**Background**
Tyre fitters, scaffolders and site carpenters tighten and loosen wheel nuts, couplers and large screws all day, often far from a socket. They need a one-hand cordless impact wrench with a pistol grip and a removable battery pack. It is a middle-priced trade tool: cost matters, but not ahead of a working life on site. The maker builds 100,000 a year. It has its own moulding, machining, board and assembly shops, and regular suppliers of castings, forgings, pressings, sintered and rubber parts, extrusions, springs, heat treatment, plating, motors and catalogue parts.

**Goals**
- Drive 1/2 inch sockets (ISO 1174) and 1/4 inch hexagon bits (ISO 1173) without an adapter.
- Tighten to 250 N m, with little of that torque reaching the wrist.
- Turn at 2,500 rpm or more when unloaded, with lower settings for small screws.
- Run in both directions, lock off for carrying, and light the work.
- Carry at least 60 Wh at 18 V. The pack is charged off the tool.

**Constraints**
- At most 2.0 kg with the pack.
- At most 170 mm long, 80 mm wide and 300 mm high with the pack, leaving out any wrist strap.
- The pack comes off with one hand at a thumb force below 25 N, and stays on against a pull of 100 N.
- Twenty wheel nuts in a row, in air of up to 40 °C.
- Survives a drop of 1 m onto concrete.
- Can be secured to the wrist for work at height.

**Design reasoning**

**What 250 N m does to a hand and to gears**

The hand sits about 0.1 m below the drive's axis. A steady 250 N m would push on it with 2,500 N, so the torque has to come in short blows from a spinning hammer. The gears then only wind the hammer back against its spring. The full 250 N m acts on the hammer's lugs and the anvil, and I size those for it.

The motor is a 400 W brushless type. At 18 V that is 22 A, which sets the switch, terminals and cells.

**Everything on one axis, within 170 mm**

Motor, gears, hammer and anvil lie in line in the head. The hammer is 43 mm across and its case about 53 mm, so a wide, flat motor costs no extra girth. I take a 46 mm stator with a 14 mm stack. Torque goes roughly with diameter squared times length, so a 36 mm stator would need a 23 mm stack. That adds 9 mm of length and leaves the head just as thick. The tool comes out 152 mm long.

The motor runs at 21,600 rpm. One planetary stage with a 10-tooth sun, 26-tooth planets and a 62-tooth ring gives 1 + 62/10 = 7.2, hence 3,000 rpm at the anvil. A second stage would add length for a ratio I don't need.

**Hammer, cam and spring**

Two 4.76 mm balls run in V grooves in the spindle and matching pockets in the hammer. When the nut stalls the anvil, the spindle runs on and the balls draw the hammer back. A V works in both directions.

- The lugs overlap the anvil's wings by 4 mm. The stroke is 9 mm, so the lugs clear by 5 mm.
- The cam's lead is 27 mm a turn, about 30° at the balls.
- The spring gives 244 N as fitted and 502 N at full stroke. It stores (244 + 502)/2 × 9 mm = 3.4 J.
- Winding it takes at most 502 N × 27 mm / 2π = 2.2 N m. That is all the gears carry.

After a hard rebound the hammer could drive the balls into the ends of their grooves. A 5 mm rubber buffer on the spindle meets it after 7.8 mm and takes the last 1.2 mm.

At 250 N m each lug pushes with 250 / (2 × 0.0145 m) = 8.6 kN on a flat of 4 × 6.8 mm, or about 320 MPa. Hammer and spindle are forged 16MnCr5, case-hardened and ground where they run.

**One anvil for sockets and bits**

The square is 12.66 mm across flats. A 6.40 mm hexagon bore, 14 mm deep, runs into its end. A magnet 1 mm below the hexagon's floor holds the bit without being struck. A split spring ring on an O-ring holds the socket.

Even a solid square of this size sees 250,000 / (0.208 × 12.66³) = 590 MPa of shear. The bore and the 3 mm cross hole raise that, so the anvil is forged 42CrMo4, hardened through. The section at the cross hole is the one to watch. The hole lies in the middle of two flats, and if the full torque passes it, its edge sees 4 × 590 = 2,400 MPa of tension, more than this steel bears. Before release the hole must go, as the spring ring already holds the socket, or the torque left at that section be worked out.

The anvil turns in an oil-soaked bronze bush, 18 × 24 × 12 mm, pressed into the nose of the hammer case. Case and gear holder are die-cast A380 with their seats turned, because bearings and bush need truer bores than a casting gives.

**Ten cells, lying across**

Five 3.6 V, 2 Ah cells in series make 18 V but only 36 Wh, and 22 A exceeds their 20 A rating. Five pairs give 72 Wh and share the current. A single layer of ten would be 194 mm long, so the cells lie across the tool in two layers of five. The pack is 72 mm wide.

The pack slides on from the front along two rails. A sprung latch with a 30° ramp ducks under the foot and rises 3.8 mm behind a wall. Its spring has a rate of 2 N/mm and is preloaded by 3 mm, so the thumb needs 14 N to clear the wall and 16 N at the stop, before friction in the guides. Three tinned brass blades in the foot enter bronze spring forks in the pack.

**Keeping 22 A cool**

The controller lies in the foot, potted in a die-cast aluminium tray. I estimate up to 5 W of losses. The tray weighs about 20 g, so a minute at 5 W warms it by 300 J / 19 J/K = 16 K, before the resin takes its share. Whether that suits twenty nuts at 40 °C isn't shown: their running time, the controller's limit and the heat in motor and cells have yet to be worked out. A fan on the motor shaft draws air through the stator and out at the rear vents, and a baffle stops it from going round the motor.

**Shell, grip and controls**

The housing is two halves in 30 % glass-filled nylon, with 2.2 mm walls and 1 mm of soft TPE moulded on. At 100,000 a year, moulds pay for themselves, and ribs moulded in the halves locate motor, switch and boards without brackets.

Nine screws go in from one side. Each boss has a spigot, but only one socket is round. The other eight are slots pointing at it, so the halves still close if they shrink differently.

A slider through both sides throws the switch's reversing lever. In its middle position a post under it stands behind the trigger's lug and blocks the trigger. A button on the foot steps through the speed limits. A lamp sits under the hammer case.

A clear polycarbonate cover goes over the hammer case. The silicone bumper on the nose keeps it on.

**Bought parts**

Motor, trigger switch (24 V, 30 A), cells, ball and needle bearings, balls, bush, pins, O-rings, magnet, lamp, strap and screws are catalogue parts. The moulded and turned seats follow their sizes.

**Order of assembly**

1. Load thrust balls, washer and spring into the hammer. Put the spindle through with its washer and buffer, compress the spring and drop in the cam balls. Add planets, pins and carrier bearing.
2. Press the bush into the case. Insert washer, anvil and impact unit, then the gear holder with its ring gear and seal, then the motor.
3. Lay the drive, switch, panel, lamp, controller, terminals and strap into the left half, and wire them.
4. Close the right half with nine screws, and fix the case from the front with four.
5. Fit cover, bumper, magnet, O-ring and socket ring.
6. Glue the cells into their holders, insulate their plus ends, weld the strips, and close the pack round board and latch.

**Check against the brief**

| Target | Verdict |
|---|---|
| 1/2 inch sockets and 1/4 inch bits | met: 12.66 mm square; 6.40 mm hexagon, 14 mm deep |
| 250 N m | to be tested on a bolt; I estimate 5.5 J a blow, but the joint decides the torque, and the anvil's cross hole must be settled first |
| Little torque at the wrist | to be tested; the gears carry 2.2 N m |
| 2,500 rpm, lower settings | met: 3,000 rpm, speed button |
| Both directions, lock, light | met |
| 60 Wh at 18 V | met: 72 Wh |
| 2.0 kg | met: 1.7 kg |
| 170 × 80 × 300 mm | met: 152 × 72 × 270 mm |
| Thumb force below 25 N | to be tested; the spring takes 16 N at the stop, and friction in the guides comes on top |
| Pull of 100 N on the pack | to be tested; a forward pull puts 2.2 MPa on the hook's face |
| Twenty nuts at 40 °C | to be tested; at 5 W the controller's tray warms by 16 K a minute |
| Drop of 1 m | to be tested |
| Wrist strap | to be tested in a fall; it loops round a post in the heel, and a screw through the post clamps the halves |
| Middle price | not costed |
| Working life on site | not shown; the fatigue of anvil and hammer spring needs a sum, then an endurance run |

A screw through the strap's post clamps the halves at the heel. On a plain seam, a fall into the strap could spring them apart and drop 1.7 kg on whoever is below. A fall of 0.25 m brings 1.7 × 9.81 × 0.25 = 4.2 J. If strap and arm give 20 mm, I estimate a peak pull of 2 × 4.2 J / 0.02 m = 420 N. Even if all of it pulled the halves apart, the nylon would see 420 N / 52 mm² = 8 MPa at the screw's thread and 420 N / 13.7 mm² = 31 MPa under its head, about a third of what it bears.

**Trade-offs I accept, and what stays open**

- The halves fill from the foot, which puts knit lines behind the side vents and at the root of the chin. The drop test should look there first; if they crack, the gates have to move.
- On a dead-hard joint I estimate that about 0.3 J still reaches the ends of the cam grooves. That stays open: I have to work out the balls' pressure there, and let the buffer meet the hammer sooner if that pressure dents the grooves.
- The hammer's spring recess is a groove 20 mm deep and the spindle needs five milling set-ups, which is slow at this volume.
- Glued cells can't be replaced singly.

design.py (build123d, millimetres) builds the pieces and their assembly, and ends with product, the parts list, where each made piece names the folder of its shop programs. Its other words: bodies: what moves as one, the first standing still; joins: how the copies of a body hold; joints: a tree, each at 0 in the pose drawn; after: joints that move first; holds_by: the pair that keeps a setting, or hand, or load; stops: copies that meet at the end of a range; loops: pins that close a linkage; couples: gears, screws, belts and cables; followers: pushed along until they touch; springs: their two ends; cables: drawn only; order: each copy with the way it comes from, and how far; show: about six seconds of the product at work; comes_out: pulls right out; along: threaded on before the wire is fixed; planet: wheels on a carrier; pushed: stays until it is moved on; bends: pressed aside as the other moves; yearly: how many are made in a year; spec: the ratings, loads, sizes and flows of such a product. Part 1 of 2:

FILE: design.py
"""Cordless impact wrench, 18 V, brushless, with a 2-in-1 anvil and a slide-on pack."""
import math
from functools import cache

from build123d import *


# ---- Housing. A depth is measured from the seam, sideways.
AXIS = 241  # height of the drive's axis
SKIN, WALL, DRAFT = 1, 2.2, 0.6
GRIP = [  # sections over the skin: rear x and z, front x and z, half width, fullness behind and in front
    (-55, 50, 46, 50, 35.5, 7, 7), (-56, 64, 46, 64, 35.5, 7, 7), (-55.5, 75, 46, 75, 35.5, 7, 7), (-52, 84, 45.5, 84, 34, 6, 6.5),
    (-48.5, 90, 43.5, 91, 31.5, 4.5, 6), (-45.5, 95, 41, 98, 27.5, 3.5, 5), (-43.5, 98, 38, 102.5, 24, 3, 4.5), (-42.5, 100, 32.5, 104.5, 21.5, 2.7, 3.6),
    (-41.5, 102.5, 19, 105, 18, 2.5, 2.6), (-41, 105, 6, 105.5, 16, 2.4, 2.2), (-40.5, 108, -2.5, 108, 15, 2.3, 2.2), (-40.5, 114, -5, 114, 15, 2.3, 2.2),
    (-40.5, 122, -4.5, 122, 15.5, 2.3, 2.2), (-40, 135, -0.5, 135, 16.5, 2.3, 2.2), (-38, 149, 5, 149, 17, 2.3, 2.3), (-35.5, 160, 9.5, 161, 17, 2.3, 2.4),
    (-34.5, 166, 14.5, 165.5, 17, 2.3, 2.6), (-33.5, 173, 21, 170, 16.5, 2.3, 2.9), (-32.5, 180, 22.5, 178, 16.5, 2.3, 3.2), (-32, 188, 22.5, 187, 16.5, 2.3, 3.2),
    (-35, 196, 22.5, 196, 16.5, 2.3, 3.2), (-44, 202, 22, 203, 17, 2.5, 3), (-57, 207, 21, 209, 19, 3.1, 2.8), (-62, 215, 19, 217, 21.5, 3.4, 2.4), (-62, 231, 16, 231, 22.5, 3.2, 2.3)]
HEAD_REAR, HEAD_EDGE, HEAD = -63.5, 5.5, [(27.2, -62), (27.7, -38), (27.9, -5), (28.8, 13), (29.1, 31)]  # radius, x
FRONT = 13.2  # the face that the hammer case is screwed to
CHEEK = [(FRONT, 14.8), (20.7, 14.8), (29.7, 4.2)]  # x, height over the axis
CHIN_Z, CHIN_TOP, CHIN_X, CHIN_HALF = 201, 212.6, 47.5, 14.5
SOLE = [(-70, 59.5), (-40, 59.5), (-31, 55), (23, 55), (32.5, 74.4), (60, 74.4)]
EAR, EAR_X, EAR_LONG, EAR_R = 21.5, 13, 12, 4.5
HEEL = (-48.5, 76)  # the strap's post
SCREWS = [(-56.5, AXIS + 21), (-55.5, AXIS - 25), (-12, AXIS + 21), (-14, AXIS - 22.5), (31.5, 207), (-1.5, 153), (-26.5, 154), HEEL, (27.5, 82)]
SCREW_SEAT, BOSS_D, PILOT_BOSS_D, HEAD_HOLE, CLEAR_HOLE, PILOT = 9.5, 8.4, 6, 6, 3.6, 2.3
SPIGOT_D, SPIGOT_LONG, SPIGOT_PLAY, SPIGOT_SLIDE, DATUM = 5.5, 1.5, 0.15, 0.9, SCREWS[3]  # the spigot under the gears is the fixed one
EAR_PILOT, EAR_PILOT_END = 2.65, -2.5
VENTS = [(-37, -20, 15, 3.4), (-53.6, -49.8, 7.8, 2.6), (-53.6, -49.4, 14.4, 2.6), (-51.2, -47.4, 20.8, 2.2)]  # from x, to x, over the axis, high
SIDE_PLATE = [(-38.5, 4.5), (-37, 6.5), (12.5, 5.5)]
TEAL_FLASH = [(-61, 12), (-45.5, 12), (-41.7, 8.5), (-43.2, 5.5)], [(15, 4.2), (17.5, 5.8), (16, 7.6), (-35.5, 9), (-43, 17), (-61, 17)]
STRIPE = [(-23, 180), (-18.5, 177.5), (-24.5, 160), (-27.5, 143), (-28, 126), (-27.5, 111), (-34, 125), (-33, 130), (-33, 138), (-34, 141), (-31, 159), (-27, 172)]
THUMB_PAD = [(-2, 189), (11, 189.5), (13.5, 180), (8.5, 168.5), (3, 168), (-11, 177.5), (-10, 184)]
PALM_PAD = [(-12, 174), (3, 164.5), (5.5, 160), (4, 149), (-6, 128), (-9.5, 117), (-24, 112.5), (-22, 140)]
WEB_PAD = [(-70, 213), (-27.5, 213), (-11.5, 192.5), (-12, 186), (-15.5, 181.5), (-40, 182), (-70, 200)]
BELT_SLOT = [(-35, 77.3), (-21, 77.3), (-21, 76.2), (-7.5, 76.2), (-7.5, 78.7), (-35, 78.7)]
FOOT_WINDOWS = [(-4.5, 70.5), (22, 71), (17.5, 63), (-0.5, 63)], [(-38.5, 70), (-30.5, 70), (-29.5, 63.5), (-37.5, 63.5)]
DECK, RAIL_Z, RAIL_Y, RAIL_PLAY, RAIL_END, RAIL_LEAD = 74, 62, 24.25, 0.25, 21, (4, 1.7)  # the pack's slide

# ---- Drive. Its pieces are drawn along z; their z is the product's x.
MODULE, SUN, PLANET, SHIFT, BACKLASH = 0.6, 10, 26, 0.4, 0.05
RING = SUN + 2 * PLANET
ORBIT, RATIO = MODULE * (SUN + PLANET) / 2, 1 + RING / SUN  # 7.2 : 1
GEARS, GEAR_WIDE, RING_R, RING_KEYS, RING_KEY = 0.5, 6, 21.5, 6, 5
PIN_D, PIN_HOLE, NEEDLE_D, PLANET_BORE = 3, 2.97, 6.5, 6.48  # for needle bearings HK0306
SHAFT_FLAT, SHAFT_END, PINION = 2.1, -57.5, (-9.5, 7.5)
REAR_D, FAN_D, ROTOR_D, FRONT_D, CARRIER_D = 4.005, 4.8, 4.9, 5.005, 15.006  # seats; k5 for bearings 624, 695 and 6802
STATOR_R, STACK, COILS, COIL_R, ROTOR_R, FAN = 23, (-37, -23), (-42, -18.5), 20.3, 12, (-52.5, -44)
MOTOR_BEARING, CARRIER_BEARING = -13.5, -8
SHAFT_STEPS = [(REAR_D, SHAFT_END, FAN[0]), (FAN_D, *FAN), (ROTOR_D, FAN[1], MOTOR_BEARING), (FRONT_D, MOTOR_BEARING, PINION[0])]
HOLDER, CASE_REAR, CASE_BORE, CASE_STEP = -5.5, -3, 47, GEARS + GEAR_WIDE + 0.2
HOLDER_SEATS, HOLDER_SPIGOT, HOLDER_HUB, HOLDER_HOLE = (13.01 / 2, 24.01 / 2, RING_R + 0.06), CASE_BORE / 2 - 0.03, 14.4, 10.5  # H7: bearings 695 and 6802 slide in
LEAD_IN, SEAL_R = (0.3, 0.6), 24.3  # the chamfer at the mouth of a seat: wide, deep
CARRIER, CARRIER_R, SLOT_LONG, SLOT_WIDE, SLOT_FLOOR = (-2.5, 9.5), 16.5, 23.2, GEAR_WIDE + 0.3, 1.5
SPINDLE_D, SPINDLE_END, PILOT_D, PILOT_END = 14, 44, 7, 50.5
CAM_R, CAM_Z, CAM_PITCH, CAM_TURN, CAM_GROOVE, CAM_BALL = 7.5, 38, 27, 60, 2.5, 4.76  # lead 30 degrees, stroke 9
HAMMER, HAMMER_R, LUG_END, LUG_R, LUG_TURN = (19, 43), 21.5, 48, (12, 19.3), 45
RECESS, RACE_R, RACE_Z, THRUST_BALL, THRUST_BALLS, WASHER = (12.7, 18.3), 15.5, 39, 3, 28, 1
SPRING_OUT, SPRING_WIRE, SPRING_FREE = 34.6, 3.6, 34.5  # 244 N as fitted, 502 N at full stroke
SPRING = (CARRIER[1] + WASHER, RACE_Z - THRUST_BALL / 2 - WASHER)
BUFFER_D, BUFFER_T, BUFFER_SQUEEZE = 23, 5, 1.2
HAMMER_HUB = SPRING[0] + BUFFER_T - BUFFER_SQUEEZE + CAM_PITCH * CAM_TURN / 180  # it meets the buffer before the balls meet their grooves' ends
WINGS, END_PLAY, WING_R, WING_HALF, HUB_R, JOURNAL_D = (44, 50.1), 0.4, 18.5, 4.5, 10.2, 18
BUSH, BUSH_D, BUSH_SEAT, NOSE, NOSE_R, NOSE_GROOVE = (51.5, 63.5), 24.04, 24.01, 65, 16.5, (56, 58.5, 15.9)  # the bush is sold 24 r7, for a seat 24 H7
SQUARE, SQUARE_Z, CORNER_R, TIP_R, TIP = 12.66, (66, 82.2), 8.4, 6, 87  # 1/2 inch drive, ISO 1174
HEXAGON, HEXAGON_END, MAGNET_Z = 6.4, 73, 69  # for 1/4 inch bits, ISO 1173
RING_GROOVE, RING_WIRE, RING_BEND, CROSS_HOLE = (82.7, 84.1, 4.6), 1.2, 6.1, (75.5, 3)
CASE = [(26.3, EAR_X), (26, 28), (25.5, 34), (23.8, 44), (22, 50), (20.2, 54)]  # radius, z
COVER_GAP, COVER_WALL = 0.15, 1.2

# ---- Controls
SWITCH, SWITCH_HALF = (-17, 9, 173, 198), 10
PLUNGER_Z, PLUNGER_D, PLUNGER_END, TRIGGER_TRAVEL = 186, 5, 28, 7
TRIGGER_REAR, TRIGGER_HALF = 17, 8
TRIGGER_LUG, LOCK_POST = (23, 1, 202.9), (11, 200.9)  # front, half width, top; rear, foot
TRIGGER = [(172, 30), (173.5, 32.5), (177, 34), (182, 32.8), (187, 32.3), (192, 33.5), (197, 37), (200.5, 39.5)]  # z, front
SLIDER, SLIDER_HALF, SLIDER_TRAVEL, SLIDER_STOP = (2, 19, 203.5, 209.5), 19, 5, 11
LEVER_PIVOT, LEVER_PIN = -10, 6
LEVER_TURN = math.degrees(math.asin(SLIDER_TRAVEL / 2 / (LEVER_PIN - LEVER_PIVOT)))
LAMP = (39.8, 207.5)
PANEL_X, PANEL_SIZE, PANEL_TOP, PANEL_BOARD, PANEL_TAB, PANEL_PEG = 26, (17, 36), 106.3, 95.3, (7, 40), 17.7
KEYPAD, BUTTON_D, BUTTON_WEB, BUTTON_Y, BUTTON_STEM, LIGHT_PIPE, LEVEL_LAMPS = 1, 7, 12, 4, 3.3, 7, [(-3.5, -6), (0, -11.5), (3.5, -6)]
CONTROLLER, CONTROLLER_Z = (-38, 21, -27, 27), 80.2
TRAY, TRAY_FLOOR, TRAY_RIM, RESIN_TOP = (76.7, 84), 1.5, 1.8, 83.5
TRAY_POSTS = [(x, y) for x in (CONTROLLER[0] + 2, CONTROLLER[1] - 2) for y in (CONTROLLER[2] + 2, CONTROLLER[3] - 2)]
BLOCK, BLADES, BLADE_Z, BLADE_X, BLADE_T = (-32.7, -29.2), (-14, 0, 14), (64, 70.5), (-40, -16), 1
PHASE_PADS, SUPPLY_PADS, LOGIC_PAD, PACK_SIGNAL, LEAD_HOLE = [(-16.5, y) for y in (-21, -6, 9)], [(-34, -6), (8.5, -22)], (12.3, -2.7), (15.5, -21.5), 2.15
TRIGGER_PLUG, PANEL_PLUG, LAMP_PLUG, PANEL_WIRES = (16.3, -14), (16.3, -0.7), (16.3, 10.5), 11.6
STRAP_WIDE, STRAP_T, STRAP_TURN, CRIMP_AT, CRIMP_TILT, CRIMP_LONG = 8.5, 1.2, 14, (-58, 0, 82.5), -30, 10

# ---- Pack
PACK, PACK_HALF, SEAM, SHOULDER, PACK_TOP, PACK_WALL = (-60.5, 54), 36, 45, 54, 73.5, 2
PROW, PROW_HALF, PROW_R, PROW_TOP, DECK_HALF, DECK_REAR = 63.5, 33.5, 17, 44.5, 24.5, -29
PACK_SCREWS, PACK_SEAT, PACK_HOLE = [(x, s * y) for x, y in ((-55.5, 13), (49.6, 19.5)) for s in (-1, 1)], 41.5, 3.1
CELL_D, CELL_BORE, CELL_LONG, CELL_PITCH, CELL_X, CELL_Z, HOLDER_RIM, HOLDER_Y = 18.3, 18.4, 65, 19.4, -41.7, 12.3, 1.1, (24, 29)
CELL_SHOULDER, HOLDER_POST, INSULATOR = 63.8, (8.4, 33.6), (10, 17.5, 0.3)  # the post: across, how far out; the ring: bore, outside, thick
STRIP_T, STRIP_WIDE, STRIP_TAB = 0.3, 8, 11
CONTACT_X, CONTACT_T, CONTACT_R, CONTACT_BASE, CONTACT_LEG, CONTACT_ROOT = -9.5, 0.6, 1.8, 1.2, 2.2, 4.8
CONTACT_ARM = [(90, 3.5), (23, 6.6), (-53, 2)]  # each bend, and the straight after it; the blade opens each arm by 0.4, against 5.5 N
CONTACT_HALF = CONTACT_BASE + CONTACT_R + CONTACT_T / 2
CONTACT_LEGS = [(-CONTACT_T / 2, 0), *((CONTACT_LEG / 2 - CONTACT_ROOT, s * CONTACT_HALF) for s in (-1, 1))]
GUARD, GUARD_Z, GUARD_SCREWS = (-24, 28, 21), 60.5, [(-4, -7), (22, 7)]  # protection board
CELL_PADS, SENSE_PADS = [(22.5, 16), (19.5, -15)], [(25.3, 1 - 3 * k) for k in range(4)]
SENSOR_CELL, SENSOR_LONG, SENSOR_PADS = 5, 25, (0, 0.5)  # the thermistor
LATCH_HALF, LATCH_TRAVEL, HOOK, HOOK_HALF, HOOK_TOP, LATCH_ARM = 13.2, 5, (31.5, 40.7), 7, 78.2, (61, 63.5)
HOOK_RAMP, HOOK_LAND, POCKET, POCKET_TOP = 30, 1.2, (45.8, 47, -15, 15), 55.7  # the wall behind the latch
LATCH_SPRING, LATCH_SPRING_Z, LATCH_COIL, LATCH_GUIDE = 51, (38, 55), (6, 0.7), (49.2, 51, -15, 15)

SIDE = Plane.XZ  # sketches seen from the near side; its normal is the depth
ON_AXIS = Pos(0, 0, AXIS) * Rot(0, 90, 0)
CUT, KEEP = Mode.SUBTRACT, Mode.INTERSECT


def outline(points, r=0):
    face = Face(Wire.make_polygon(points))
    face = face if face.normal_at().Z > 0 else Face(Wire.make_polygon(points[::-1]))
    return face.fillet_2d(r, face.vertices()) if r else face


def rect(x0, x1, y0, y1, r=0):
    return outline([(x0, y0), (x1, y0), (x1, y1), (x0, y1)], r)


def disc(x, y, d):
    return Face(Wire.make_circle(d / 2, Plane((x, y, 0))))


def grown(box, by):
    return box[0] - by, box[1] + by, box[2] - by, box[3] + by


def both(points, middle=AXIS):
    """An outline from its upper half."""
    return [(x, middle + h) for x, h in points] + [(x, middle - h) for x, h in points[::-1]]


def drawn(face, a, b, draft=0.0, plane=Plane.XY):
    """The face extruded from level a to level b, growing by the draft angle on its way."""
    start = plane.offset(a) * face
    if not draft:
        return Solid.extrude(start, plane.z_dir * (b - a))
    end = face.outer_wire().offset_2d(abs(b - a) * math.tan(math.radians(draft)), kind=Kind.INTERSECTION)
    return Solid.make_loft([start.outer_wire(), plane.offset(b) * end], ruled=True)


def rib(face, depth=-1, draft=DRAFT):
    """What stands on a half shell's wall, or in its cavity, and ends at this depth."""
    return drawn(face, depth, 42, draft, SIDE)


def seat(face, depth, draft=0.0):
    """What is sunk into a half shell from the seam."""
    return drawn(face, depth, -2, draft, SIDE)


def turned(profile):
    """The profile (radius, z) revolved about z."""
    return Solid.revolve(SIDE * (profile if isinstance(profile, Face) else outline(profile)), 360, Axis.Z)


def tube(inner, outer, z0, z1):
    return turned(rect(inner / 2, outer / 2, z0, z1))


def lead_in(r, z):
    """The chamfer at the rear mouth of a bore."""
    return turned([(0, z), (r + LEAD_IN[0], z), (r, z + LEAD_IN[1]), (0, z + LEAD_IN[1])])


def polar(r, degrees, z=0):
    return Vector(r * math.cos(math.radians(degrees)), r * math.sin(math.radians(degrees)), z)


def eased(rows, count):
    """Rows at even steps, on curves through the given rows that never overshoot them."""
    steps = [(math.dist(a[:2], b[:2]) + math.dist(a[2:4], b[2:4])) / 2 for a, b in zip(rows, rows[1:])]
    rates = [[(v - u) / h for u, v in zip(a, b)] for a, b, h in zip(rows, rows[1:], steps)]
    slopes = [rates[0], *([2 * p * q / (p + q) if p * q > 0 else 0 for p, q in zip(a, b)] for a, b in zip(rates, rates[1:])), rates[-1]]
    for i in range(count):
        s, k = i * sum(steps) / (count - 1), 0
        while k < len(steps) - 1 and s > steps[k]:
            s, k = s - steps[k], k + 1
        t, h = s / steps[k], steps[k]
        yield [(1 + 2 * t) * (1 - t) ** 2 * a + t * (1 - t) ** 2 * h * p + t * t * (3 - 2 * t) * b + t * t * (t - 1) * h * q
               for a, b, p, q in zip(rows[k], rows[k + 1], slopes[k], slopes[k + 1])]


# ---------------------------------------------------------------- Housing
@cache
def grip_body(out):
    """Foot, grip and neck: one loft that runs a little past the seam, grown by out."""
    def point(rear, z0, front, z1, half, behind, ahead, degrees):
        way, long = polar(1, degrees), (front - rear) / 2
        n = ahead if way.X > 0 else behind
        way /= (abs(way.X) ** n + abs(way.Y) ** n) ** (1 / n)
        return Vector(rear + long + way.X * (long - 0.03 * half * way.Y), -half * way.Y, z0 + (z1 - z0) * (1 + way.X) / 2)
    grid = [[point(*row, 10 * k) for k in range(-2, 21)] for row in eased(GRIP, 48)]
    sections = []
    for i, row in enumerate(grid):
        ups = [b - a for a, b in zip(grid[i - 1], grid[i + 1])] if 0 < i < len(grid) - 1 else [Vector(0, 0, 1)] * len(row)
        points = [row[k] + ups[k].cross(row[k + 1] - row[k - 1]).normalized() * out for k in range(1, len(row) - 1)]
        sections.append(Wire([Edge.make_spline(points, parameters=list(range(len(points)))), Edge.make_line(points[-1], points[0])]))
    return Solid.make_loft(sections)


@cache
def head_body(out):
    """The barrel round motor and gears, grown by out."""
    side = [(r + out, x) for r, x in HEAD[1:]]
    face = outline([(0, HEAD_REAR - out), (6, HEAD_REAR - out), (HEAD[0][0] + out, HEAD[0][1] - out), *side, (0, HEAD[-1][1])])
    corner = face.vertices().sort_by_distance((HEAD[0][0], HEAD[0][1], 0))[0]
    return ON_AXIS * Rot(0, 0, 90) * turned(face.fillet_2d(HEAD_EDGE + out, [corner]))


def chin(out):
    """The beak over the trigger, open at the top."""
    with BuildPart() as part:
        add(drawn(outline([(5, CHIN_Z - out), (CHIN_X - 2.5 + out, CHIN_Z - out), (CHIN_X + out, CHIN_TOP + 2), (5, CHIN_TOP + 2)]), -1, CHIN_HALF + out, -DRAFT, SIDE))
        fillet(part.faces().sort_by(Axis.Y)[0].edges().sort_by(Axis.X)[-1], 12 + out)
        fillet([e for e in part.faces().sort_by(Axis.Z)[0].edges() if e.center().Y < 0.9 and e.center().X > 6], 2.8 + out)
    return part.part


def ear_lug(x, r, z):
    lug = drawn(rect(x, FRONT + 1, z - r - 0.3, z + r + 0.3), -1, EAR + r, -DRAFT, SIDE)
    return lug.fillet(r - 0.3, lug.faces().sort_by(Axis.Y)[0].edges().filter_by(Axis.X))


def vent(x0, x1, z, high, rim=0.0):
    return rect(x0 - rim, x1 + rim, z - high / 2 - rim, z + high / 2 + rim, 0.8 + rim)


def panel_outline(out):
    return rect(*grown((PANEL_X - PANEL_SIZE[0] / 2, PANEL_X + PANEL_SIZE[0] / 2, -PANEL_SIZE[1] / 2, PANEL_SIZE[1] / 2), out), 8 + out)


@cache
def housing_outside():
    with BuildPart() as part:
        add([grip_body(-SKIN), head_body(0), chin(0)])
        add([ear_lug(x, r, AXIS + s * EAR) for s in (-1, 1) for x, r in ((3, 5.5), (-5, 4.2))])
        add(head_body(0.6) & rib(outline(both(SIDE_PLATE)), 20, 0))
        add(drawn(rect(*grown(SLIDER, 2), 4.5), 12.5, 16.3, -10, SIDE))  # surround of the slider
    return part.part


@cache
def housing_windows(right):
    """All that is cut from outside: the front, the sole, vents, the slider's window and the screws' wells."""
    front = [(FRONT, CHIN_TOP), (60, CHIN_TOP), (60, 280), (FRONT, 280), *both(CHEEK)]
    cuts = [rib(outline(front)), rib(outline([*SOLE, (60, 40), (-70, 40)])), rib(rect(*grown(SLIDER, 0.15), 3), SLIDER_STOP - 1)]
    cuts += [rib(vent(x0, x1, AXIS + s * z, high), math.sqrt(24.5 ** 2 - (z + high / 2) ** 2) - 1) for x0, x1, z, high in VENTS for s in (-1, 1)]
    cuts.append(rib(outline(BELT_SLOT), 33.2))  # slot for a belt hook
    wells = [rib(disc(*at, HEAD_HOLE), SCREW_SEAT) for at in SCREWS]
    return cuts + (wells if right else [rib(disc(*SCREWS[-1], 3), SCREW_SEAT + 8), rib(disc(*HEEL, 4), SCREW_SEAT + 2)])  # the left half's longest bosses are cored


@cache
def housing_openings():
    """What passes through the wall at the seam: trigger, lamp, speed panel and strap."""
    lamp = [(0, -5), (1.7, -5), (1.7, -0.1), (2.05, -0.1), (2.05, 1.1), (1.54, 1.1), (1.54, 3.5), (2.6, 4.5), (2.8, 9), (0, 9)]
    notch = seat(rect(-60, HEEL[0], HEEL[1] - 6.5, HEEL[1] + 9), STRAP_WIDE / 2 + 0.5, 1) - rib(disc(*HEEL, BOSS_D + 0.3), -3, 0)
    trigger = seat(rect(SWITCH[1], 26, TRIGGER[0][0] - 0.3, CHIN_Z - 0.3), TRIGGER_HALF + 0.3, DRAFT)
    stop = seat(rect(SWITCH[1] + 2, TRIGGER_LUG[0] + 0.3, CHIN_Z - 1, TRIGGER_LUG[2] + 0.6), TRIGGER_LUG[1] + 0.5, DRAFT)
    return [trigger + stop, Pos(LAMP[0], 0, LAMP[1]) * Rot(0, 90, 90) * turned(lamp),
            drawn(panel_outline(0.15), PANEL_BOARD, PANEL_TOP + 2) & seat(rect(PANEL_X - 8.55, PANEL_X + 8.55, 90, 110), 19, DRAFT), notch]

def bay_ribs():
    """The pack's bay is shut off from the electronics by a deck, which rises over the latch's hook, and by a floor in the heel."""
    rear, stop, top, (long, high) = BLOCK[0] - 2, HOOK[1] + 0.3, RAIL_Z - 0.1, RAIL_LEAD
    foot, crest, roof, floor = HOOK[0] - 0.6, HOOK[1] - HOOK_LAND - 0.5, HOOK_TOP + 0.5, RAIL_Z - 0.5
    deck = [(rear, DECK), (foot, DECK), (crest, roof), (stop, roof), (stop, DECK), (50, DECK), (50, roof + 1.8), (crest - 0.5, roof + 1.8), (foot - 0.6, DECK + WALL), (rear, DECK + WALL)]
    heel = [(-60, RAIL_Z - 3), (BLOCK[1] - 0.6, RAIL_Z - 3), (BLOCK[1] - 0.6, floor), (rear + 1.3, floor), (rear + 1.3, floor + 1.7), (rear - 0.2, floor + 1.7), (rear - 0.2, floor), (-60, floor)]
    rail = [(BLOCK[0] - 1, RAIL_Z - 3), (RAIL_END, RAIL_Z - 3), (RAIL_END, top - high), (RAIL_END - long, top), (BLOCK[0] - 1, top)]
    slot = [rib(rect(x, x + 1.6, RAIL_Z - 1, DECK + 1), DECK_HALF + 0.5) for x in (BLOCK[0] - 1.8, BLOCK[1] + 0.2)]  # of the terminal block
    return [rib(outline(deck)), rib(outline(heel)), rib(outline(rail), RAIL_Y), *slot]


@cache
def ribbed_room():
    """The room inside a half, with the ribs that stand in it."""
    ring = lambda x0, x1, low=26.5: rib(rect(x0, x1, AXIS - low, AXIS + 30))
    bore = lambda r, x0, x1: ON_AXIS * Rot(0, 0, 90) * Solid.make_cylinder(r, x1 - x0, Plane.XY.offset(x0))
    tab, tray = (PANEL_X - 5, PANEL_X + 5), grown(CONTROLLER, TRAY_RIM)
    with BuildPart() as part:
        add([grip_body(-SKIN - WALL), head_body(-WALL), chin(-WALL)])
        add([seat(rect(-2, 10.5, AXIS + s * 22 - 2.4, AXIS + s * 22 + 2.4, 1), 17, DRAFT) for s in (-1, 1)])  # cores the ears' lugs
        add(ring(FAN[1] - 0.6, FAN[1] + 1, 50) - bore(15, FAN[0], STACK[0]), mode=CUT)  # a baffle: the fan draws through the stator
        add(rib(rect(HEAD_REAR, SHAFT_END + 1, AXIS - 0.9, AXIS + 0.9)), mode=CUT)  # backs the rear bearing
        add([ring(SHAFT_END + 0.6, FAN[0] - 0.6), ring(STACK[0] - 1.6, STACK[0] + 1.6), ring(STACK[1] - 1.6, STACK[1] + 1.6), ring(HOLDER - 2.1, HOLDER - 0.3)], mode=CUT)
        add([bore(5, SHAFT_END - 1.5, SHAFT_END + 1), bore(6.5, SHAFT_END - 0.2, FAN[0]), bore(STATOR_R - 1.2, COILS[0], COILS[1]),
             bore(STATOR_R + 0.05, STACK[0] - 0.1, STACK[1] + 0.1), bore(HOLDER_HUB + 0.1, HOLDER - 3, HOLDER + 1)])
        add([seat(rect(STACK[0] - 0.05, STACK[1] + 0.05, AXIS - 2.1, AXIS + 2.1), STATOR_R + 1.5), seat(rect(HOLDER - 3, HOLDER + 1, AXIS - 3.1, AXIS + 3.1), 23.5)])  # keyways
        add(rib(rect(*grown(SWITCH, 1.7)), SWITCH_HALF - 1.5) - drawn(rect(*grown(SWITCH, -1)), 0, 20, -DRAFT, SIDE), mode=CUT)
        add(seat(rect(*grown(SWITCH, 0.15)), SWITCH_HALF + 0.1))
        add([rib(rect(*grown(SLIDER, 1.8), 4), SLIDER_STOP), rib(rect(LAMP[0] - 1.2, LAMP[0] + 1.9, CHIN_Z, LAMP[1] + 3.4))], mode=CUT)
        add([rib(rect(*tab, PANEL_BOARD + low, PANEL_BOARD + high), depth) for low, high, depth in ((-1.8, -0.2, 15), (-1, 3, PANEL_TAB[1] / 2 + 0.4), (2.6, 4.2, 17))], mode=CUT)  # slot of the panel
        add(bay_ribs(), mode=CUT)
        add([rib(rect(x, x + wide, DECK + 1, top), tray[3] - reach) for x, wide, top, reach in
             ((tray[0] - 1.8, 1.6, TRAY[1] - 1, 8), (-28, 1.6, TRAY[1] + 2, 2), (10, 1.6, TRAY[1] + 2, 2), (tray[1] + 0.2, 3, TRAY[1] - 1, 8))], mode=CUT)  # slot of the controller's tray
        add(seat(rect(tray[0] + 1, tray[1] - 1, TRAY[0] - 0.05, TRAY[1] + 0.1), tray[3] + 0.1))
    return part.part


@cache
def housing_room(right):
    """The room with the screws' bosses; webs close the slits between a boss and what stands beside it."""
    r = (BOSS_D if right else PILOT_BOSS_D) / 2
    web = lambda k, to: rib(rect(*sorted((SCREWS[k][0], to)), SCREWS[k][1] - r + 0.4, SCREWS[k][1] + r - 0.4))
    with BuildPart() as part:
        add(ribbed_room())
        add([*(rib(disc(*at, BOSS_D if at == HEEL else 2 * r)) for at in SCREWS), web(2, HOLDER - 1)], mode=CUT)  # the strap's post is thick in both halves
        if right:
            add([seat(face, depth) for at in SCREWS for face, depth in ((disc(*at, CLEAR_HOLE), SCREW_SEAT + 1), (spigot_socket(at), SPIGOT_LONG))])
        else:
            add([web(0, HEAD_REAR), web(1, HEAD_REAR), rib(rect(SCREWS[4][0] - r + 0.4, SCREWS[4][0] + r - 0.4, CHIN_Z, SCREWS[4][1]))], mode=CUT)
            add(pilots())
    return part.part


def pilots():
    return [seat(disc(*at, PILOT - 0.1), SCREW_SEAT, 0.8) for at in SCREWS]


def spigots():
    """The left half's bosses reach into the right half's."""
    return [drawn(disc(*at, SPIGOT_D), 0, -SPIGOT_LONG, -3, SIDE) - pilot for at, pilot in zip(SCREWS, pilots())]


def spigot_socket(at):
    """One socket is round; the others are slots that point at it, so the halves may shrink unlike."""
    wide = SPIGOT_D + SPIGOT_PLAY
    if at == DATUM:
        return disc(*at, wide)
    with BuildSketch() as sketch:
        SlotCenterToCenter(SPIGOT_SLIDE, wide, rotation=math.degrees(math.atan2(at[1] - DATUM[1], at[0] - DATUM[0])))
    return Pos(at) * sketch.face()


def ear_pilots(to=FRONT):
    return [drawn(disc(-EAR, AXIS + s * EAR, EAR_PILOT), EAR_PILOT_END, to, DRAFT, Plane.YZ) for s in (-1, 1)]


NEAR = Solid.make_box(200, 60, 300, Plane((-100, -60, 0)))


@cache
def half_blank(right):
    with BuildPart() as part:
        add(housing_outside())
        add(NEAR, mode=KEEP)
        add(housing_windows(right), mode=CUT)
    return part.part


def half(right):
    with BuildPart() as part:
        add(half_blank(right))
        add(housing_room(right), mode=CUT)
        add(housing_openings() + ear_pilots(), mode=CUT)
        if not right:
            add(spigots())
    return part.part


def make_housing_right():
    return half(True)


def make_housing_left():
    return half(False).mirror(SIDE)


@cache
def skin_blank(right):
    """The soft skin with all that it covers."""
    strip = lambda s: [(x, AXIS + s * h) for x, h in ((-11, 9.8), (-6, 9.7), (-12.5, 16.5), (-17.5, 16.5))]
    with BuildSketch() as cover:
        add(outline([(-70, 280), (-22, 280), (-20, AXIS + 16), (FRONT - 2, AXIS + 14.6), (35, AXIS + 14.6), (35, AXIS - 14.6), (FRONT - 2, AXIS - 14.6), (-19, AXIS - 16),
                     (-26.5, 215.5), (-8, 192.5), (14.5, 191.5), (15, 177), (16, 171), (19, 166.5), (60, 166.5), (60, 91), (28, 91), (24, 85), (-33, 84.5), (-39, 75.5),
                     (27, 75), (20, 61), (-2, 60.5), (-5, 62), (-40, 61.5), (-70, 61.5)]))
        rear, front = TEAL_FLASH
        flash = both(rear) + [(x, AXIS - h) for x, h in front[::-1]] + [(x, AXIS + h) for x, h in front]
        add([outline(p) for p in (flash, strip(1), strip(-1), STRIPE, *FOOT_WINDOWS)], mode=CUT)
        add([vent(x0, x1, AXIS + s * z, high, 0.7) for x0, x1, z, high in VENTS for s in (-1, 1)], mode=CUT)
        add([disc(*at, HEAD_HOLE + 2.2) for at in SCREWS if right or at == HEEL], mode=CUT)
    with BuildPart() as part:
        add([grip_body(0), head_body(SKIN)])
        add([grip_body(0.4) & rib(outline(pad, 1.5), depth, 0) for pad, depth in ((THUMB_PAD, 3), (PALM_PAD, 3), (WEB_PAD, -1))])
        add(drawn(cover.faces().sort_by(SortBy.AREA)[-1], 0, 42, 0, SIDE), mode=KEEP)
        add(housing_windows(right)[0], mode=CUT)
    return part.part


def skin(right):
    with BuildPart() as part:
        add(skin_blank(right))
        add(housing_outside(), mode=CUT)
        add(housing_openings()[2:], mode=CUT)
    return part.part


def make_grip_right():
    return skin(True)


def make_grip_left():
    return skin(False).mirror(SIDE)


# ---------------------------------------------------------------- Hammer case
def at_ears(shape):
    return [Rot(0, 0, 45 + 90 * k) * Pos(EAR * math.sqrt(2), 0) * shape for k in range(4)]


def case_body(out):
    return turned([(0, EAR_X), *((r + out, z) for r, z in CASE), (0, CASE[-1][1])])


def case_room(stock=0.0):
    """The inside of the case; stock is left on the seats of the casting."""
    lean, step = stock / 2, CASE_STEP
    lip = [(SEAL_R, CASE_REAR - 1), (SEAL_R, CASE_REAR + 1.5), (CASE_BORE / 2, CASE_REAR + 1.5)] if not stock else [(CASE_BORE / 2 - lean, CASE_REAR - 1)]
    return turned([(0, CASE_REAR - 1), *lip, (CASE_BORE / 2 - stock - lean, step - stock), (22.7, step - stock), (22, 38), (20.2, 48), (19.4, BUSH[0] - stock),
                   (BUSH_SEAT / 2 - lean, BUSH[0] - stock), (BUSH_SEAT / 2 - stock - lean, BUSH[1] - stock), (9.6 - lean, BUSH[1] - stock), (9.6 - stock, NOSE + 1), (0, NOSE + 1)])


def case_outside(stock=0.0):
    with BuildPart() as part:
        add(turned([(0, CASE_REAR - stock), (25.4, CASE_REAR - stock), *CASE, (NOSE_R + 0.3, CASE[-1][1] + 0.3), (NOSE_R, NOSE + stock), (0, NOSE + stock)]))
        add(at_ears(drawn(disc(0, 0, 2 * EAR_R), EAR_X, EAR_X + EAR_LONG, -1.5)))
        add(at_ears(drawn(rect(-6, -1, -3.4, 3.4), EAR_X, EAR_X + EAR_LONG, -1.5)))
    return part.part


def make_hammer_case():
    with BuildPart() as part:
        add(case_outside())
        add([case_room(), lead_in(SEAL_R, CASE_REAR), lead_in(BUSH_SEAT / 2, BUSH[0])], mode=CUT)
        add(tube(2 * NOSE_GROOVE[2], 40, *NOSE_GROOVE[:2]), mode=CUT)  # holds the bumper
        with GridLocations(2 * EAR, 2 * EAR, 2, 2):
            Cylinder(1.9, 60, mode=CUT)
    return part.part


def cover_body(out):
    """Barrel, a pod over each ear, and a keel that closes the chin."""
    skin = out - COVER_GAP - COVER_WALL
    with BuildPart() as part:
        add(case_body(out))
        add(at_ears(drawn(disc(0, 0, 2 * (EAR_R + out)), EAR_X, 30 + out, -1)))
        add(at_ears(drawn(rect(-8, -1, -3.4 - out, 3.4 + out), EAR_X, 30 + out, -1)))
        add(at_ears(drawn(rect(*grown((-8, 2.7, -2.7, 2.7), out), 2.5 + out), 28, 33 + out, -2)))
        add(drawn(rect(15, AXIS - CHIN_TOP - 0.1 + skin, -12.5 - skin, 12.5 + skin, 1.5), EAR_X, CHIN_X - 2.5 + skin, -DRAFT))
    return part.part


def cheek_notch():
    """Room for the housing's cheeks."""
    edge = [(0, CHEEK[0][1] + 0.5)] + [(x + 0.4, h + 0.2) for x, h in CHEEK[1:]]
    return drawn(outline([(h, x) for x, h in both(edge, 0)]), -40, 40, 0, SIDE)


def cover_outside():
    band = [(EAR_X, 15.6), (28, 15), (36, 5.3)]
    with BuildPart() as part:
        add(cover_body(COVER_GAP + COVER_WALL))
        add(drawn(disc(0, 0, 57), EAR_X, 37, -1) & drawn(outline([(h, x) for x, h in both(band, 0)]), -40, 40, 0, SIDE))  # raised border round the cheeks
        for r, start, end, half_wide in ((28.1, EAR_X, 32, 9), (27, 30, 37.5, 7.5), (26, 36, 42, 6)):  # steps on the top
            add(drawn(disc(0, 0, 2 * r), start, end, -2) & drawn(rect(-30, -15, -half_wide, half_wide), start, end, -1))
    return part.part


def make_case_cover():
    with BuildPart() as part:
        add(cover_outside())
        add([cover_body(COVER_GAP), cheek_notch()], mode=CUT)
        split(bisect_by=Plane.XY.offset(FRONT + 0.1))
    return part.part


def make_bumper():
    rear, (z0, z1, r) = CASE[-1][1] + 0.35, NOSE_GROOVE
    with BuildPart() as part:
        with BuildSketch(SIDE):
            with BuildLine():
                Polyline((17.9, NOSE + 0.4), (NOSE_R + 0.3, NOSE + 0.4), (NOSE_R + 0.2, z1 - 0.1), (r - 0.1, z1 - 0.1), (r - 0.1, z0 + 0.1), (NOSE_R + 0.26, z0 + 0.1), (NOSE_R + 0.3, rear), (22.4, rear), (22.4, rear + 1))
                ThreePointArc((22.4, rear + 1), (20.7, 60.8), (17.9, NOSE + 0.4))
            make_face()
        revolve(axis=Axis.Z)
    return part.part


# ---------------------------------------------------------------- Gears and motor
def gear(teeth, shift, thin=BACKLASH, root=1.25, tip=1.0):
    """Involute teeth, 20 degrees, with a tooth on +x."""
    pitch, angle = MODULE * teeth / 2, math.radians(20)
    base, low, high = pitch * math.cos(angle), pitch + MODULE * (shift - root), pitch + MODULE * (shift + tip)
    involute = lambda r: math.sqrt(max(r * r / base ** 2 - 1, 0)) - math.acos(min(base / r, 1))
    wide = lambda r: math.degrees((MODULE * (math.pi / 2 + 2 * shift * math.tan(angle)) - thin) / 2 / pitch + involute(pitch) - involute(r))
    start, step, edges = max(low, base), 360 / teeth, []
    for k in range(teeth):
        rise, fall = ([polar(r, k * step + s * wide(r)) for r in (start, (start + high) / 2, high)] for s in (-1, 1))
        feet = [polar(low, k * step + a) for a in (-wide(low), wide(low), step - wide(low))]
        edges += [Edge.make_three_point_arc(*rise), Edge.make_line(rise[2], fall[2]), Edge.make_three_point_arc(*fall), Edge.make_line(feet[1], feet[2])]
        edges += [Edge.make_line(feet[0], rise[0]), Edge.make_line(fall[0], feet[1])] if start > low else []
    face = Face(Wire(edges))
    return face if face.normal_at().Z > 0 else -face


def make_motor_shaft():
    """Each seat is a step smaller than the one ahead of it, and the front bearing stops at the pinion."""
    with BuildPart() as part:
        steps = [(d / 2, z) for d, *ends in SHAFT_STEPS for z in ends]
        add(turned([(0, SHAFT_END), (REAR_D / 2 - 0.3, SHAFT_END), (REAR_D / 2, SHAFT_END + 0.5), *steps[1:], (0, PINION[0])]))
        add(drawn(gear(SUN, SHIFT), *PINION))
        add(drawn(rect(SHAFT_FLAT, 4, -3, 3), SHAFT_END, FAN[1] + 0.5), mode=CUT)  # drives the fan
    return part.part


def make_planet():
    with BuildPart() as part:
        add(drawn(gear(PLANET, -SHIFT), 0, GEAR_WIDE))
        Cylinder(PLANET_BORE / 2, 20, mode=CUT)
    return part.part


def ring_keys(play=0.0, reach=23.2):
    return [Rot(0, 0, 360 * k / RING_KEYS) * rect(RING_R - 1, reach, -RING_KEY / 2 - play, RING_KEY / 2 + play, 0.5) for k in range(RING_KEYS)]


def make_ring_gear():
    with BuildPart() as part:
        with BuildSketch(Plane.XY.offset(GEARS)):
            Circle(RING_R)
            add(ring_keys())
            add(Rot(0, 0, 180 / RING) * gear(RING, -SHIFT, -BACKLASH, root=0.7, tip=1.25), mode=CUT)
        extrude(amount=GEAR_WIDE)
    return part.part


def gear_holder(stock=0.0):
    """Seats for two bearings, the ring gear and the case; stock is left on those of the casting."""
    front, motor, carrier, lean = GEARS + GEAR_WIDE + stock, MOTOR_BEARING, CARRIER_BEARING, stock / 4
    small, large, ring = (r - stock for r in HOLDER_SEATS)
    spigot, hole = HOLDER_SPIGOT + stock, 0 if stock else HOLDER_HOLE / 2
    with BuildPart() as part:
        add(turned([(hole, motor + 4 - stock), (small, motor + 4 - stock), (small + lean, motor), (8.7, motor), (8.9, motor + 3.2), (HOLDER_HUB - 0.2, motor + 3.2), (HOLDER_HUB, HOLDER),
                    (25.2, HOLDER), (25.3, CASE_REAR + stock), (spigot + lean, CASE_REAR + stock), (spigot - lean, front), (ring + lean, front), (ring, GEARS + stock), (19.8, GEARS + stock),
                    (19.6, CASE_REAR - 0.2), (large + lean, CASE_REAR - 0.2), (large, carrier + stock), (10.5, carrier + stock), (10.4, carrier - 0.4), (hole, carrier - 0.4)]))
        add([drawn(key, GEARS - 0.3, front + 1, 1) for key in ring_keys(0.15, 25)], mode=CUT)
        add([drawn(rect(-3, 3, s * 20 - 1.5, s * 20 + 1.5, 0.5), HOLDER, HOLDER - 2.6, -1) for s in (-1, 1)])  # keys into the housing
    return part.part


def make_gear_holder():
    (small, large, _), front, (wide, deep) = HOLDER_SEATS, GEARS + GEAR_WIDE, LEAD_IN
    with BuildPart() as part:
        add(gear_holder())
        add([lead_in(small, MOTOR_BEARING), lead_in(large, 0.2 - CASE_REAR).mirror(Plane.XY)], mode=CUT)
        add(turned([(HOLDER_SPIGOT - 2 * wide, front + deep), (HOLDER_SPIGOT + wide, front - 2 * deep), (HOLDER_SPIGOT + wide, front + deep)]), mode=CUT)  # eases the seal on
    return part.part


def make_stator():
    with BuildPart() as part:
        add(tube(40, 2 * STATOR_R, *STACK))
        add([drawn(rect(-2, 2, s * 22.9 - 1.4, s * 22.9 + 1.4), *STACK) for s in (-1, 1)])
        for k in range(6):
            add(Rot(0, 0, 60 * k) * drawn(rect(ROTOR_R, 21, -4, 4), *STACK))
            add(Rot(0, 0, 60 * k) * drawn(rect(14, COIL_R, -6, 6, 1.5), *COILS))
        add(tube(0, 2 * ROTOR_R + 1, *COILS), mode=CUT)
    return part.part


def make_rotor():
    with BuildPart() as part:
        add(tube(ROTOR_D - 0.02, 7.4, FAN[1], MOTOR_BEARING))
        add(tube(7, 2 * ROTOR_R, *STACK))
    return part.part


def make_fan():
    rear, front = FAN
    with BuildPart() as part:
        add(turned([(0, rear), (3.35, rear), (3.9, rear + 1), (20, rear + 1), (19.95, rear + 2.4), (4.5, rear + 2.4), (4.3, front), (0, front)]))
        add([Rot(0, 0, 30 * k) * drawn(rect(10.5, 19.5, -0.65, 0.65, 0.4), rear + 2.4, front - 1.5, -DRAFT) for k in range(12)])
        add(tube(0, FAN_D - 0.03, *FAN) & drawn(rect(-4, SHAFT_FLAT, -4, 4), *FAN), mode=CUT)
    return part.part


def cam_point(apex, degrees):
    """The centre of a ball that has run so many degrees down the spindle's V."""
    return polar(CAM_R, apex + degrees, CAM_Z - CAM_PITCH * abs(degrees) / 360)

def make_spindle():
    rear, front = CARRIER
    with BuildPart() as part:
        profile = outline([(0, 8), (4.25, 8), (4.25, CARRIER_BEARING), (7.2, CARRIER_BEARING), (CARRIER_D / 2, CARRIER_BEARING + 0.3), (CARRIER_D / 2, CARRIER_BEARING + 5), (8.8, CARRIER_BEARING + 5), (8.8, rear),
                           (CARRIER_R, rear), (CARRIER_R, front), (SPINDLE_D / 2 - 0.02, front), (SPINDLE_D / 2 - 0.02, SPINDLE_END - 0.6), (6.5, SPINDLE_END - 0.1),
                           (PILOT_D / 2 - 0.02, SPINDLE_END - 0.1), (PILOT_D / 2 - 0.02, PILOT_END - 0.5), (3, PILOT_END), (0, PILOT_END)])
        add(turned(profile.fillet_2d(0.8, [profile.vertices().sort_by_distance((SPINDLE_D / 2, front, 0))[0]])))
        for k in range(3):
            with BuildSketch(Plane(polar(SLOT_FLOOR, 120 * k, GEARS + GEAR_WIDE / 2), polar(1, 120 * k + 90), polar(1, 120 * k))):
                SlotOverall(SLOT_LONG, SLOT_WIDE)
            extrude(amount=CARRIER_R, mode=CUT)
        with PolarLocations(ORBIT, 3):
            Cylinder(PIN_HOLE / 2, 2 * front + 1, mode=CUT)
        for apex in (90, 270):
            for way in (-1, 1):
                leg = Edge.make_three_point_arc(*(cam_point(apex, way * CAM_TURN * t) for t in (0, 0.5, 1)))
                add(Solid.sweep(Face(Wire.make_circle(CAM_GROOVE, Plane(leg @ 0, z_dir=leg % 0))), leg), mode=CUT)
            with Locations([cam_point(apex, a) for a in (-CAM_TURN, 0, CAM_TURN)]):
                Sphere(CAM_GROOVE + 0.02, mode=CUT)
    return part.part


def hammer_profile():
    rear, front = HAMMER
    return [(SPINDLE_D / 2 + 0.02, HAMMER_HUB + 0.5), (SPINDLE_D / 2 + 0.52, HAMMER_HUB), (RECESS[1] + 0.2, HAMMER_HUB), (RECESS[1] + 0.2, rear), (HAMMER_R - 0.5, rear), (HAMMER_R, rear + 0.5), (HAMMER_R, 37), (LUG_R[1], LUG_END),
            (LUG_R[0], LUG_END), (LUG_R[0], front), (SPINDLE_D / 2 + 0.02, front)]


def make_hammer():
    deep = CAM_GROOVE * math.hypot(1, CAM_PITCH / (2 * math.pi * CAM_R))
    with BuildSketch(Plane.YZ) as track:  # a ball's track, open to the front
        with Locations((CAM_R, CAM_Z)):
            Ellipse(CAM_GROOVE, deep)
            Rectangle(2 * CAM_GROOVE, 7, align=(Align.CENTER, Align.MIN))
    quarter = Solid.sweep(track.sketch.face(), Edge.make_helix(CAM_PITCH, CAM_PITCH / 4, CAM_R, (0, 0, CAM_Z)).rotate(Axis.Z, 90), is_frenet=True)
    apex = drawn(outline([(0, CAM_Z), (-2.3, CAM_Z - 4), (2.3, CAM_Z - 4)]), -12, -4, 0, SIDE) - Pos(0, CAM_R, CAM_Z) * Solid.make_sphere(CAM_GROOVE + 0.02)
    cam = [quarter - apex, quarter.mirror(Plane.YZ) - apex]  # the apex is round
    gap = outline([(0, -WING_HALF * math.sqrt(2) - 0.07), (30, 30 - WING_HALF * math.sqrt(2) - 0.07), (0, 50), (-30, 30 - WING_HALF * math.sqrt(2) - 0.07)])
    with BuildPart() as part:
        add(turned(hammer_profile()))
        add([drawn(Rot(0, 0, a) * gap, HAMMER[1], LUG_END + 1) for a in (0, 180)], mode=CUT)  # leaves two lugs
        add([Rot(0, 0, a) * leg for leg in cam for a in (0, 180)], mode=CUT)
        with BuildSketch(SIDE):
            add(rect(*RECESS, HAMMER[0] - 1, RACE_Z))
            add(disc(RACE_R, RACE_Z, THRUST_BALL))
        revolve(axis=Axis.Z, mode=CUT)
    return part.part


def wings(out=0.0):
    with BuildSketch() as sketch:
        Circle(HUB_R + out)
        Rectangle(2 * (WING_R + 2 + out), 2 * (WING_HALF + out))
        fillet(sketch.vertices().filter_by(lambda v: abs(v.X) < HUB_R + out and abs(v.Y) > 1), 3.2 - out)
    return sketch.sketch.face()


def anvil_profile():
    (z0, z1, root), journal = RING_GROOVE, JOURNAL_D / 2 - 0.02
    return [(0, PILOT_END + 3), (PILOT_D / 2 + 0.02, PILOT_END + 1), (PILOT_D / 2 + 0.02, WINGS[0]), (WING_R, WINGS[0]), (WING_R, WINGS[1]), (journal, WINGS[1]),
            (journal, SQUARE_Z[0]), (CORNER_R, SQUARE_Z[0] + 1), (CORNER_R, SQUARE_Z[1] - 2.2), (TIP_R, SQUARE_Z[1]), (TIP_R, z0), (root, z0), (root, z1), (TIP_R, z1), (TIP_R, TIP - 0.8), (TIP_R - 0.8, TIP),
            (3.25, TIP), (3.25, HEXAGON_END - 1), (3.05, HEXAGON_END - 1), (3.05, MAGNET_Z), (0, MAGNET_Z)]


def make_anvil():
    profile = outline(anvil_profile())
    flat = drawn(rect(SQUARE / 2, 20, SQUARE_Z[0], TIP + 5, 2), -10, 10, 0, SIDE)
    with BuildPart() as part:
        add(turned(profile.fillet_2d(0.8, [profile.vertices().sort_by_distance((JOURNAL_D / 2, WINGS[1], 0))[0]])))
        add(drawn(wings(), WINGS[0], TIP), mode=KEEP)
        add([Rot(0, 0, 90 * k) * flat for k in range(4)], mode=CUT)
        with BuildSketch(Plane.XY.offset(HEXAGON_END)):
            RegularPolygon(HEXAGON / 2, 6, major_radius=False)
        extrude(amount=TIP - HEXAGON_END, mode=CUT)
        with Locations(Location((0, 0, CROSS_HOLE[0]), (90, 0, 0))):
            Cylinder(CROSS_HOLE[1] / 2, 20, mode=CUT)
    return part.part


def make_socket_ring():
    with BuildPart() as part:
        with BuildSketch(SIDE):
            add(disc(RING_BEND, 0, RING_WIRE))
        revolve(axis=Axis.Z, revolution_arc=335)
    return part.part


def make_race_washer():
    return tube(2 * RECESS[0] + 0.3, 2 * RECESS[1] - 0.8, 0, WASHER)


def make_seat_washer():
    return tube(SPINDLE_D + 1.7, 35, 0, WASHER)


def make_hammer_buffer():
    return tube(SPINDLE_D - 0.4, BUFFER_D, 0, BUFFER_T)


def make_anvil_washer():
    return tube(JOURNAL_D + 1.7, 30, 0, WASHER)


def make_hammer_spring():
    return tube(SPRING_OUT - 2 * SPRING_WIRE, SPRING_OUT, 0, SPRING[1] - SPRING[0])


# ---------------------------------------------------------------- Controls
def trigger_body(out):
    sections = [Plane.XY.offset(z) * outline([(10, -TRIGGER_HALF - 0.12 - out), (x + out, -TRIGGER_HALF + 0.3 - out), (x + out, TRIGGER_HALF - 0.3 + out), (10, TRIGGER_HALF + 0.12 + out)]) for z, x in TRIGGER]
    body = Solid.make_loft([f.fillet_2d(6 + out, f.vertices().sort_by(Axis.X)[2:]).outer_wire() for f in sections])
    return body & drawn(rect(-12, 12, TRIGGER[0][0] + 0.05 - out, TRIGGER[-1][0] - 0.05 + out), TRIGGER_REAR + out, 45, -DRAFT, Plane.YZ)


def make_trigger():
    front, half_wide, top = TRIGGER_LUG
    with BuildPart() as part:
        add(trigger_body(0))
        add(trigger_body(-2) - drawn(disc(0, PLUNGER_Z, PLUNGER_D + 3.4), PLUNGER_END - 6, 45, 1, Plane.YZ), mode=CUT)
        add(drawn(disc(0, PLUNGER_Z, PLUNGER_D - 0.04), TRIGGER_REAR, PLUNGER_END, 0, Plane.YZ), mode=CUT)
        add(drawn(rect(-half_wide, half_wide, TRIGGER[-1][0] - 1, top, 0.3), TRIGGER_REAR, front, -DRAFT, Plane.YZ))  # keeps it in the housing, and meets the slider's post
    return part.part


def slider_core():
    return drawn(rect(LOCK_POST[0] - 0.2, SLIDER[1] - 2.4, -1.6, 1.6, 1), SLIDER[2] + 2, SLIDER[3], DRAFT)


def make_slider():
    x0, x1, z0, z1 = SLIDER
    collar = SLIDER_STOP - SLIDER_TRAVEL / 2
    with BuildPart() as part:
        add(drawn(rect(*SLIDER, 2.9), -SLIDER_HALF, SLIDER_HALF, 0, SIDE))
        fillet(part.faces().filter_by(Axis.Y).edges(), 0.8)
        add(drawn(rect(x0 - 1.7, x0 + 2, -collar, collar), z0 + 1, z1 - 1))  # stops against the housing
        add([drawn(rect(x0 + 2.4, x1 - 2.4, s * 10.3 - 6.7, s * 10.3 + 6.7, 1), z0, z1 - 2, -1) for s in (-1, 1)], mode=CUT)
        add(drawn(rect(x0 + 2, LOCK_POST[0] - 2, -1.6, 1.6, 1), z0, z1 - 2, -DRAFT), mode=CUT)  # takes the reversing lever's pin
        add(drawn(rect(LOCK_POST[0], TRIGGER_REAR - 0.3, -TRIGGER_LUG[1], TRIGGER_LUG[1], 0.3), LOCK_POST[1], z0 + 1, DRAFT))  # half way over, it blocks the trigger
        add(slider_core(), mode=CUT)
    return part.part


def make_switch():
    with BuildPart() as part:
        add(drawn(rect(*SWITCH), -SWITCH_HALF, SWITCH_HALF, 0, SIDE))
        add(drawn(disc(0, PLUNGER_Z, PLUNGER_D + 0.1), SWITCH[1] - 14, SWITCH[1], 0, Plane.YZ), mode=CUT)
        add(drawn(disc(LEVER_PIVOT, 0, 4.1), SWITCH[3] - 5, SWITCH[3]), mode=CUT)
    return part.part


def make_plunger():
    return drawn(disc(0, PLUNGER_Z, PLUNGER_D), SWITCH[1] - 14 + TRIGGER_TRAVEL, PLUNGER_END, 0, Plane.YZ)


def make_lever():
    top, reach = SWITCH[3], LEVER_PIN - LEVER_PIVOT
    with BuildPart() as part:
        add(drawn(rect(-3, reach + 2, -2.5, 2.5, 2), top + 0.1, top + 2.3))
        add([drawn(disc(0, 0, 4), top - 4.9, top + 1), drawn(disc(reach, 0, 3), top + 1, SLIDER[3] - 2.5)])
    return part.part


def make_panel_bezel():
    foot, floor = PANEL_BOARD + 1.2, PANEL_TOP - KEYPAD
    with BuildPart() as part:
        add(drawn(panel_outline(0), foot, PANEL_TOP, -DRAFT))
        add(drawn(rect(PANEL_X - PANEL_TAB[0] / 2, PANEL_X + PANEL_TAB[0] / 2, -PANEL_TAB[1] / 2, PANEL_TAB[1] / 2, 1), foot, foot + 1.25))
        add([drawn(disc(PANEL_X, s * PANEL_PEG, 1.8), foot, PANEL_BOARD + 0.1) for s in (-1, 1)])  # locate the board
        add([drawn(panel_outline(-1.4), foot, floor - 1.4, -DRAFT), drawn(panel_outline(-1.4), floor, PANEL_TOP, 5)], mode=CUT)
        add([drawn(disc(PANEL_X, BUTTON_Y, BUTTON_WEB), floor - 2, floor), *(drawn(disc(PANEL_X + x, y, 3), floor - 2, floor) for x, y in LEVEL_LAMPS)], mode=CUT)
    return part.part


def make_keypad():
    """A closed, translucent face with a raised button, whose stem reaches the speed switch, and a light pipe down to each lamp."""
    with BuildPart() as part:
        add(drawn(Pos(-PANEL_X, 0) * panel_outline(-1.5), 0, KEYPAD))
        add(Pos(0, BUTTON_Y) * tube(3.2, BUTTON_WEB, 0, KEYPAD - 0.6), mode=CUT)  # leaves a web that gives
        add(drawn(disc(0, BUTTON_Y, BUTTON_D), KEYPAD, KEYPAD + 0.6, -30))
        add(drawn(disc(0, BUTTON_Y, 3.2), 0, -BUTTON_STEM, -2))  # ends 0.4 over the switch
        windows = [rect(x - 1.2, x + 1.2, y - 0.8, y + 0.8, 0.4) for x, y in LEVEL_LAMPS]
        add([drawn(window, KEYPAD, KEYPAD + 0.2) for window in windows])
        add([drawn(window, 0, -LIGHT_PIPE, -DRAFT) for window in windows])
    return part.part


def make_panel_board():
    with BuildPart() as part:
        with BuildSketch():
            add(Pos(-PANEL_X, 0) * panel_outline(-0.2))
            Rectangle(*PANEL_TAB)
            add([disc(0, s * PANEL_PEG, 1.9) for s in (-1, 1)], mode=CUT)
        extrude(amount=1.2)
    return part.part


def controller_outline(out):
    return rect(*grown(CONTROLLER, out), 3 + out)
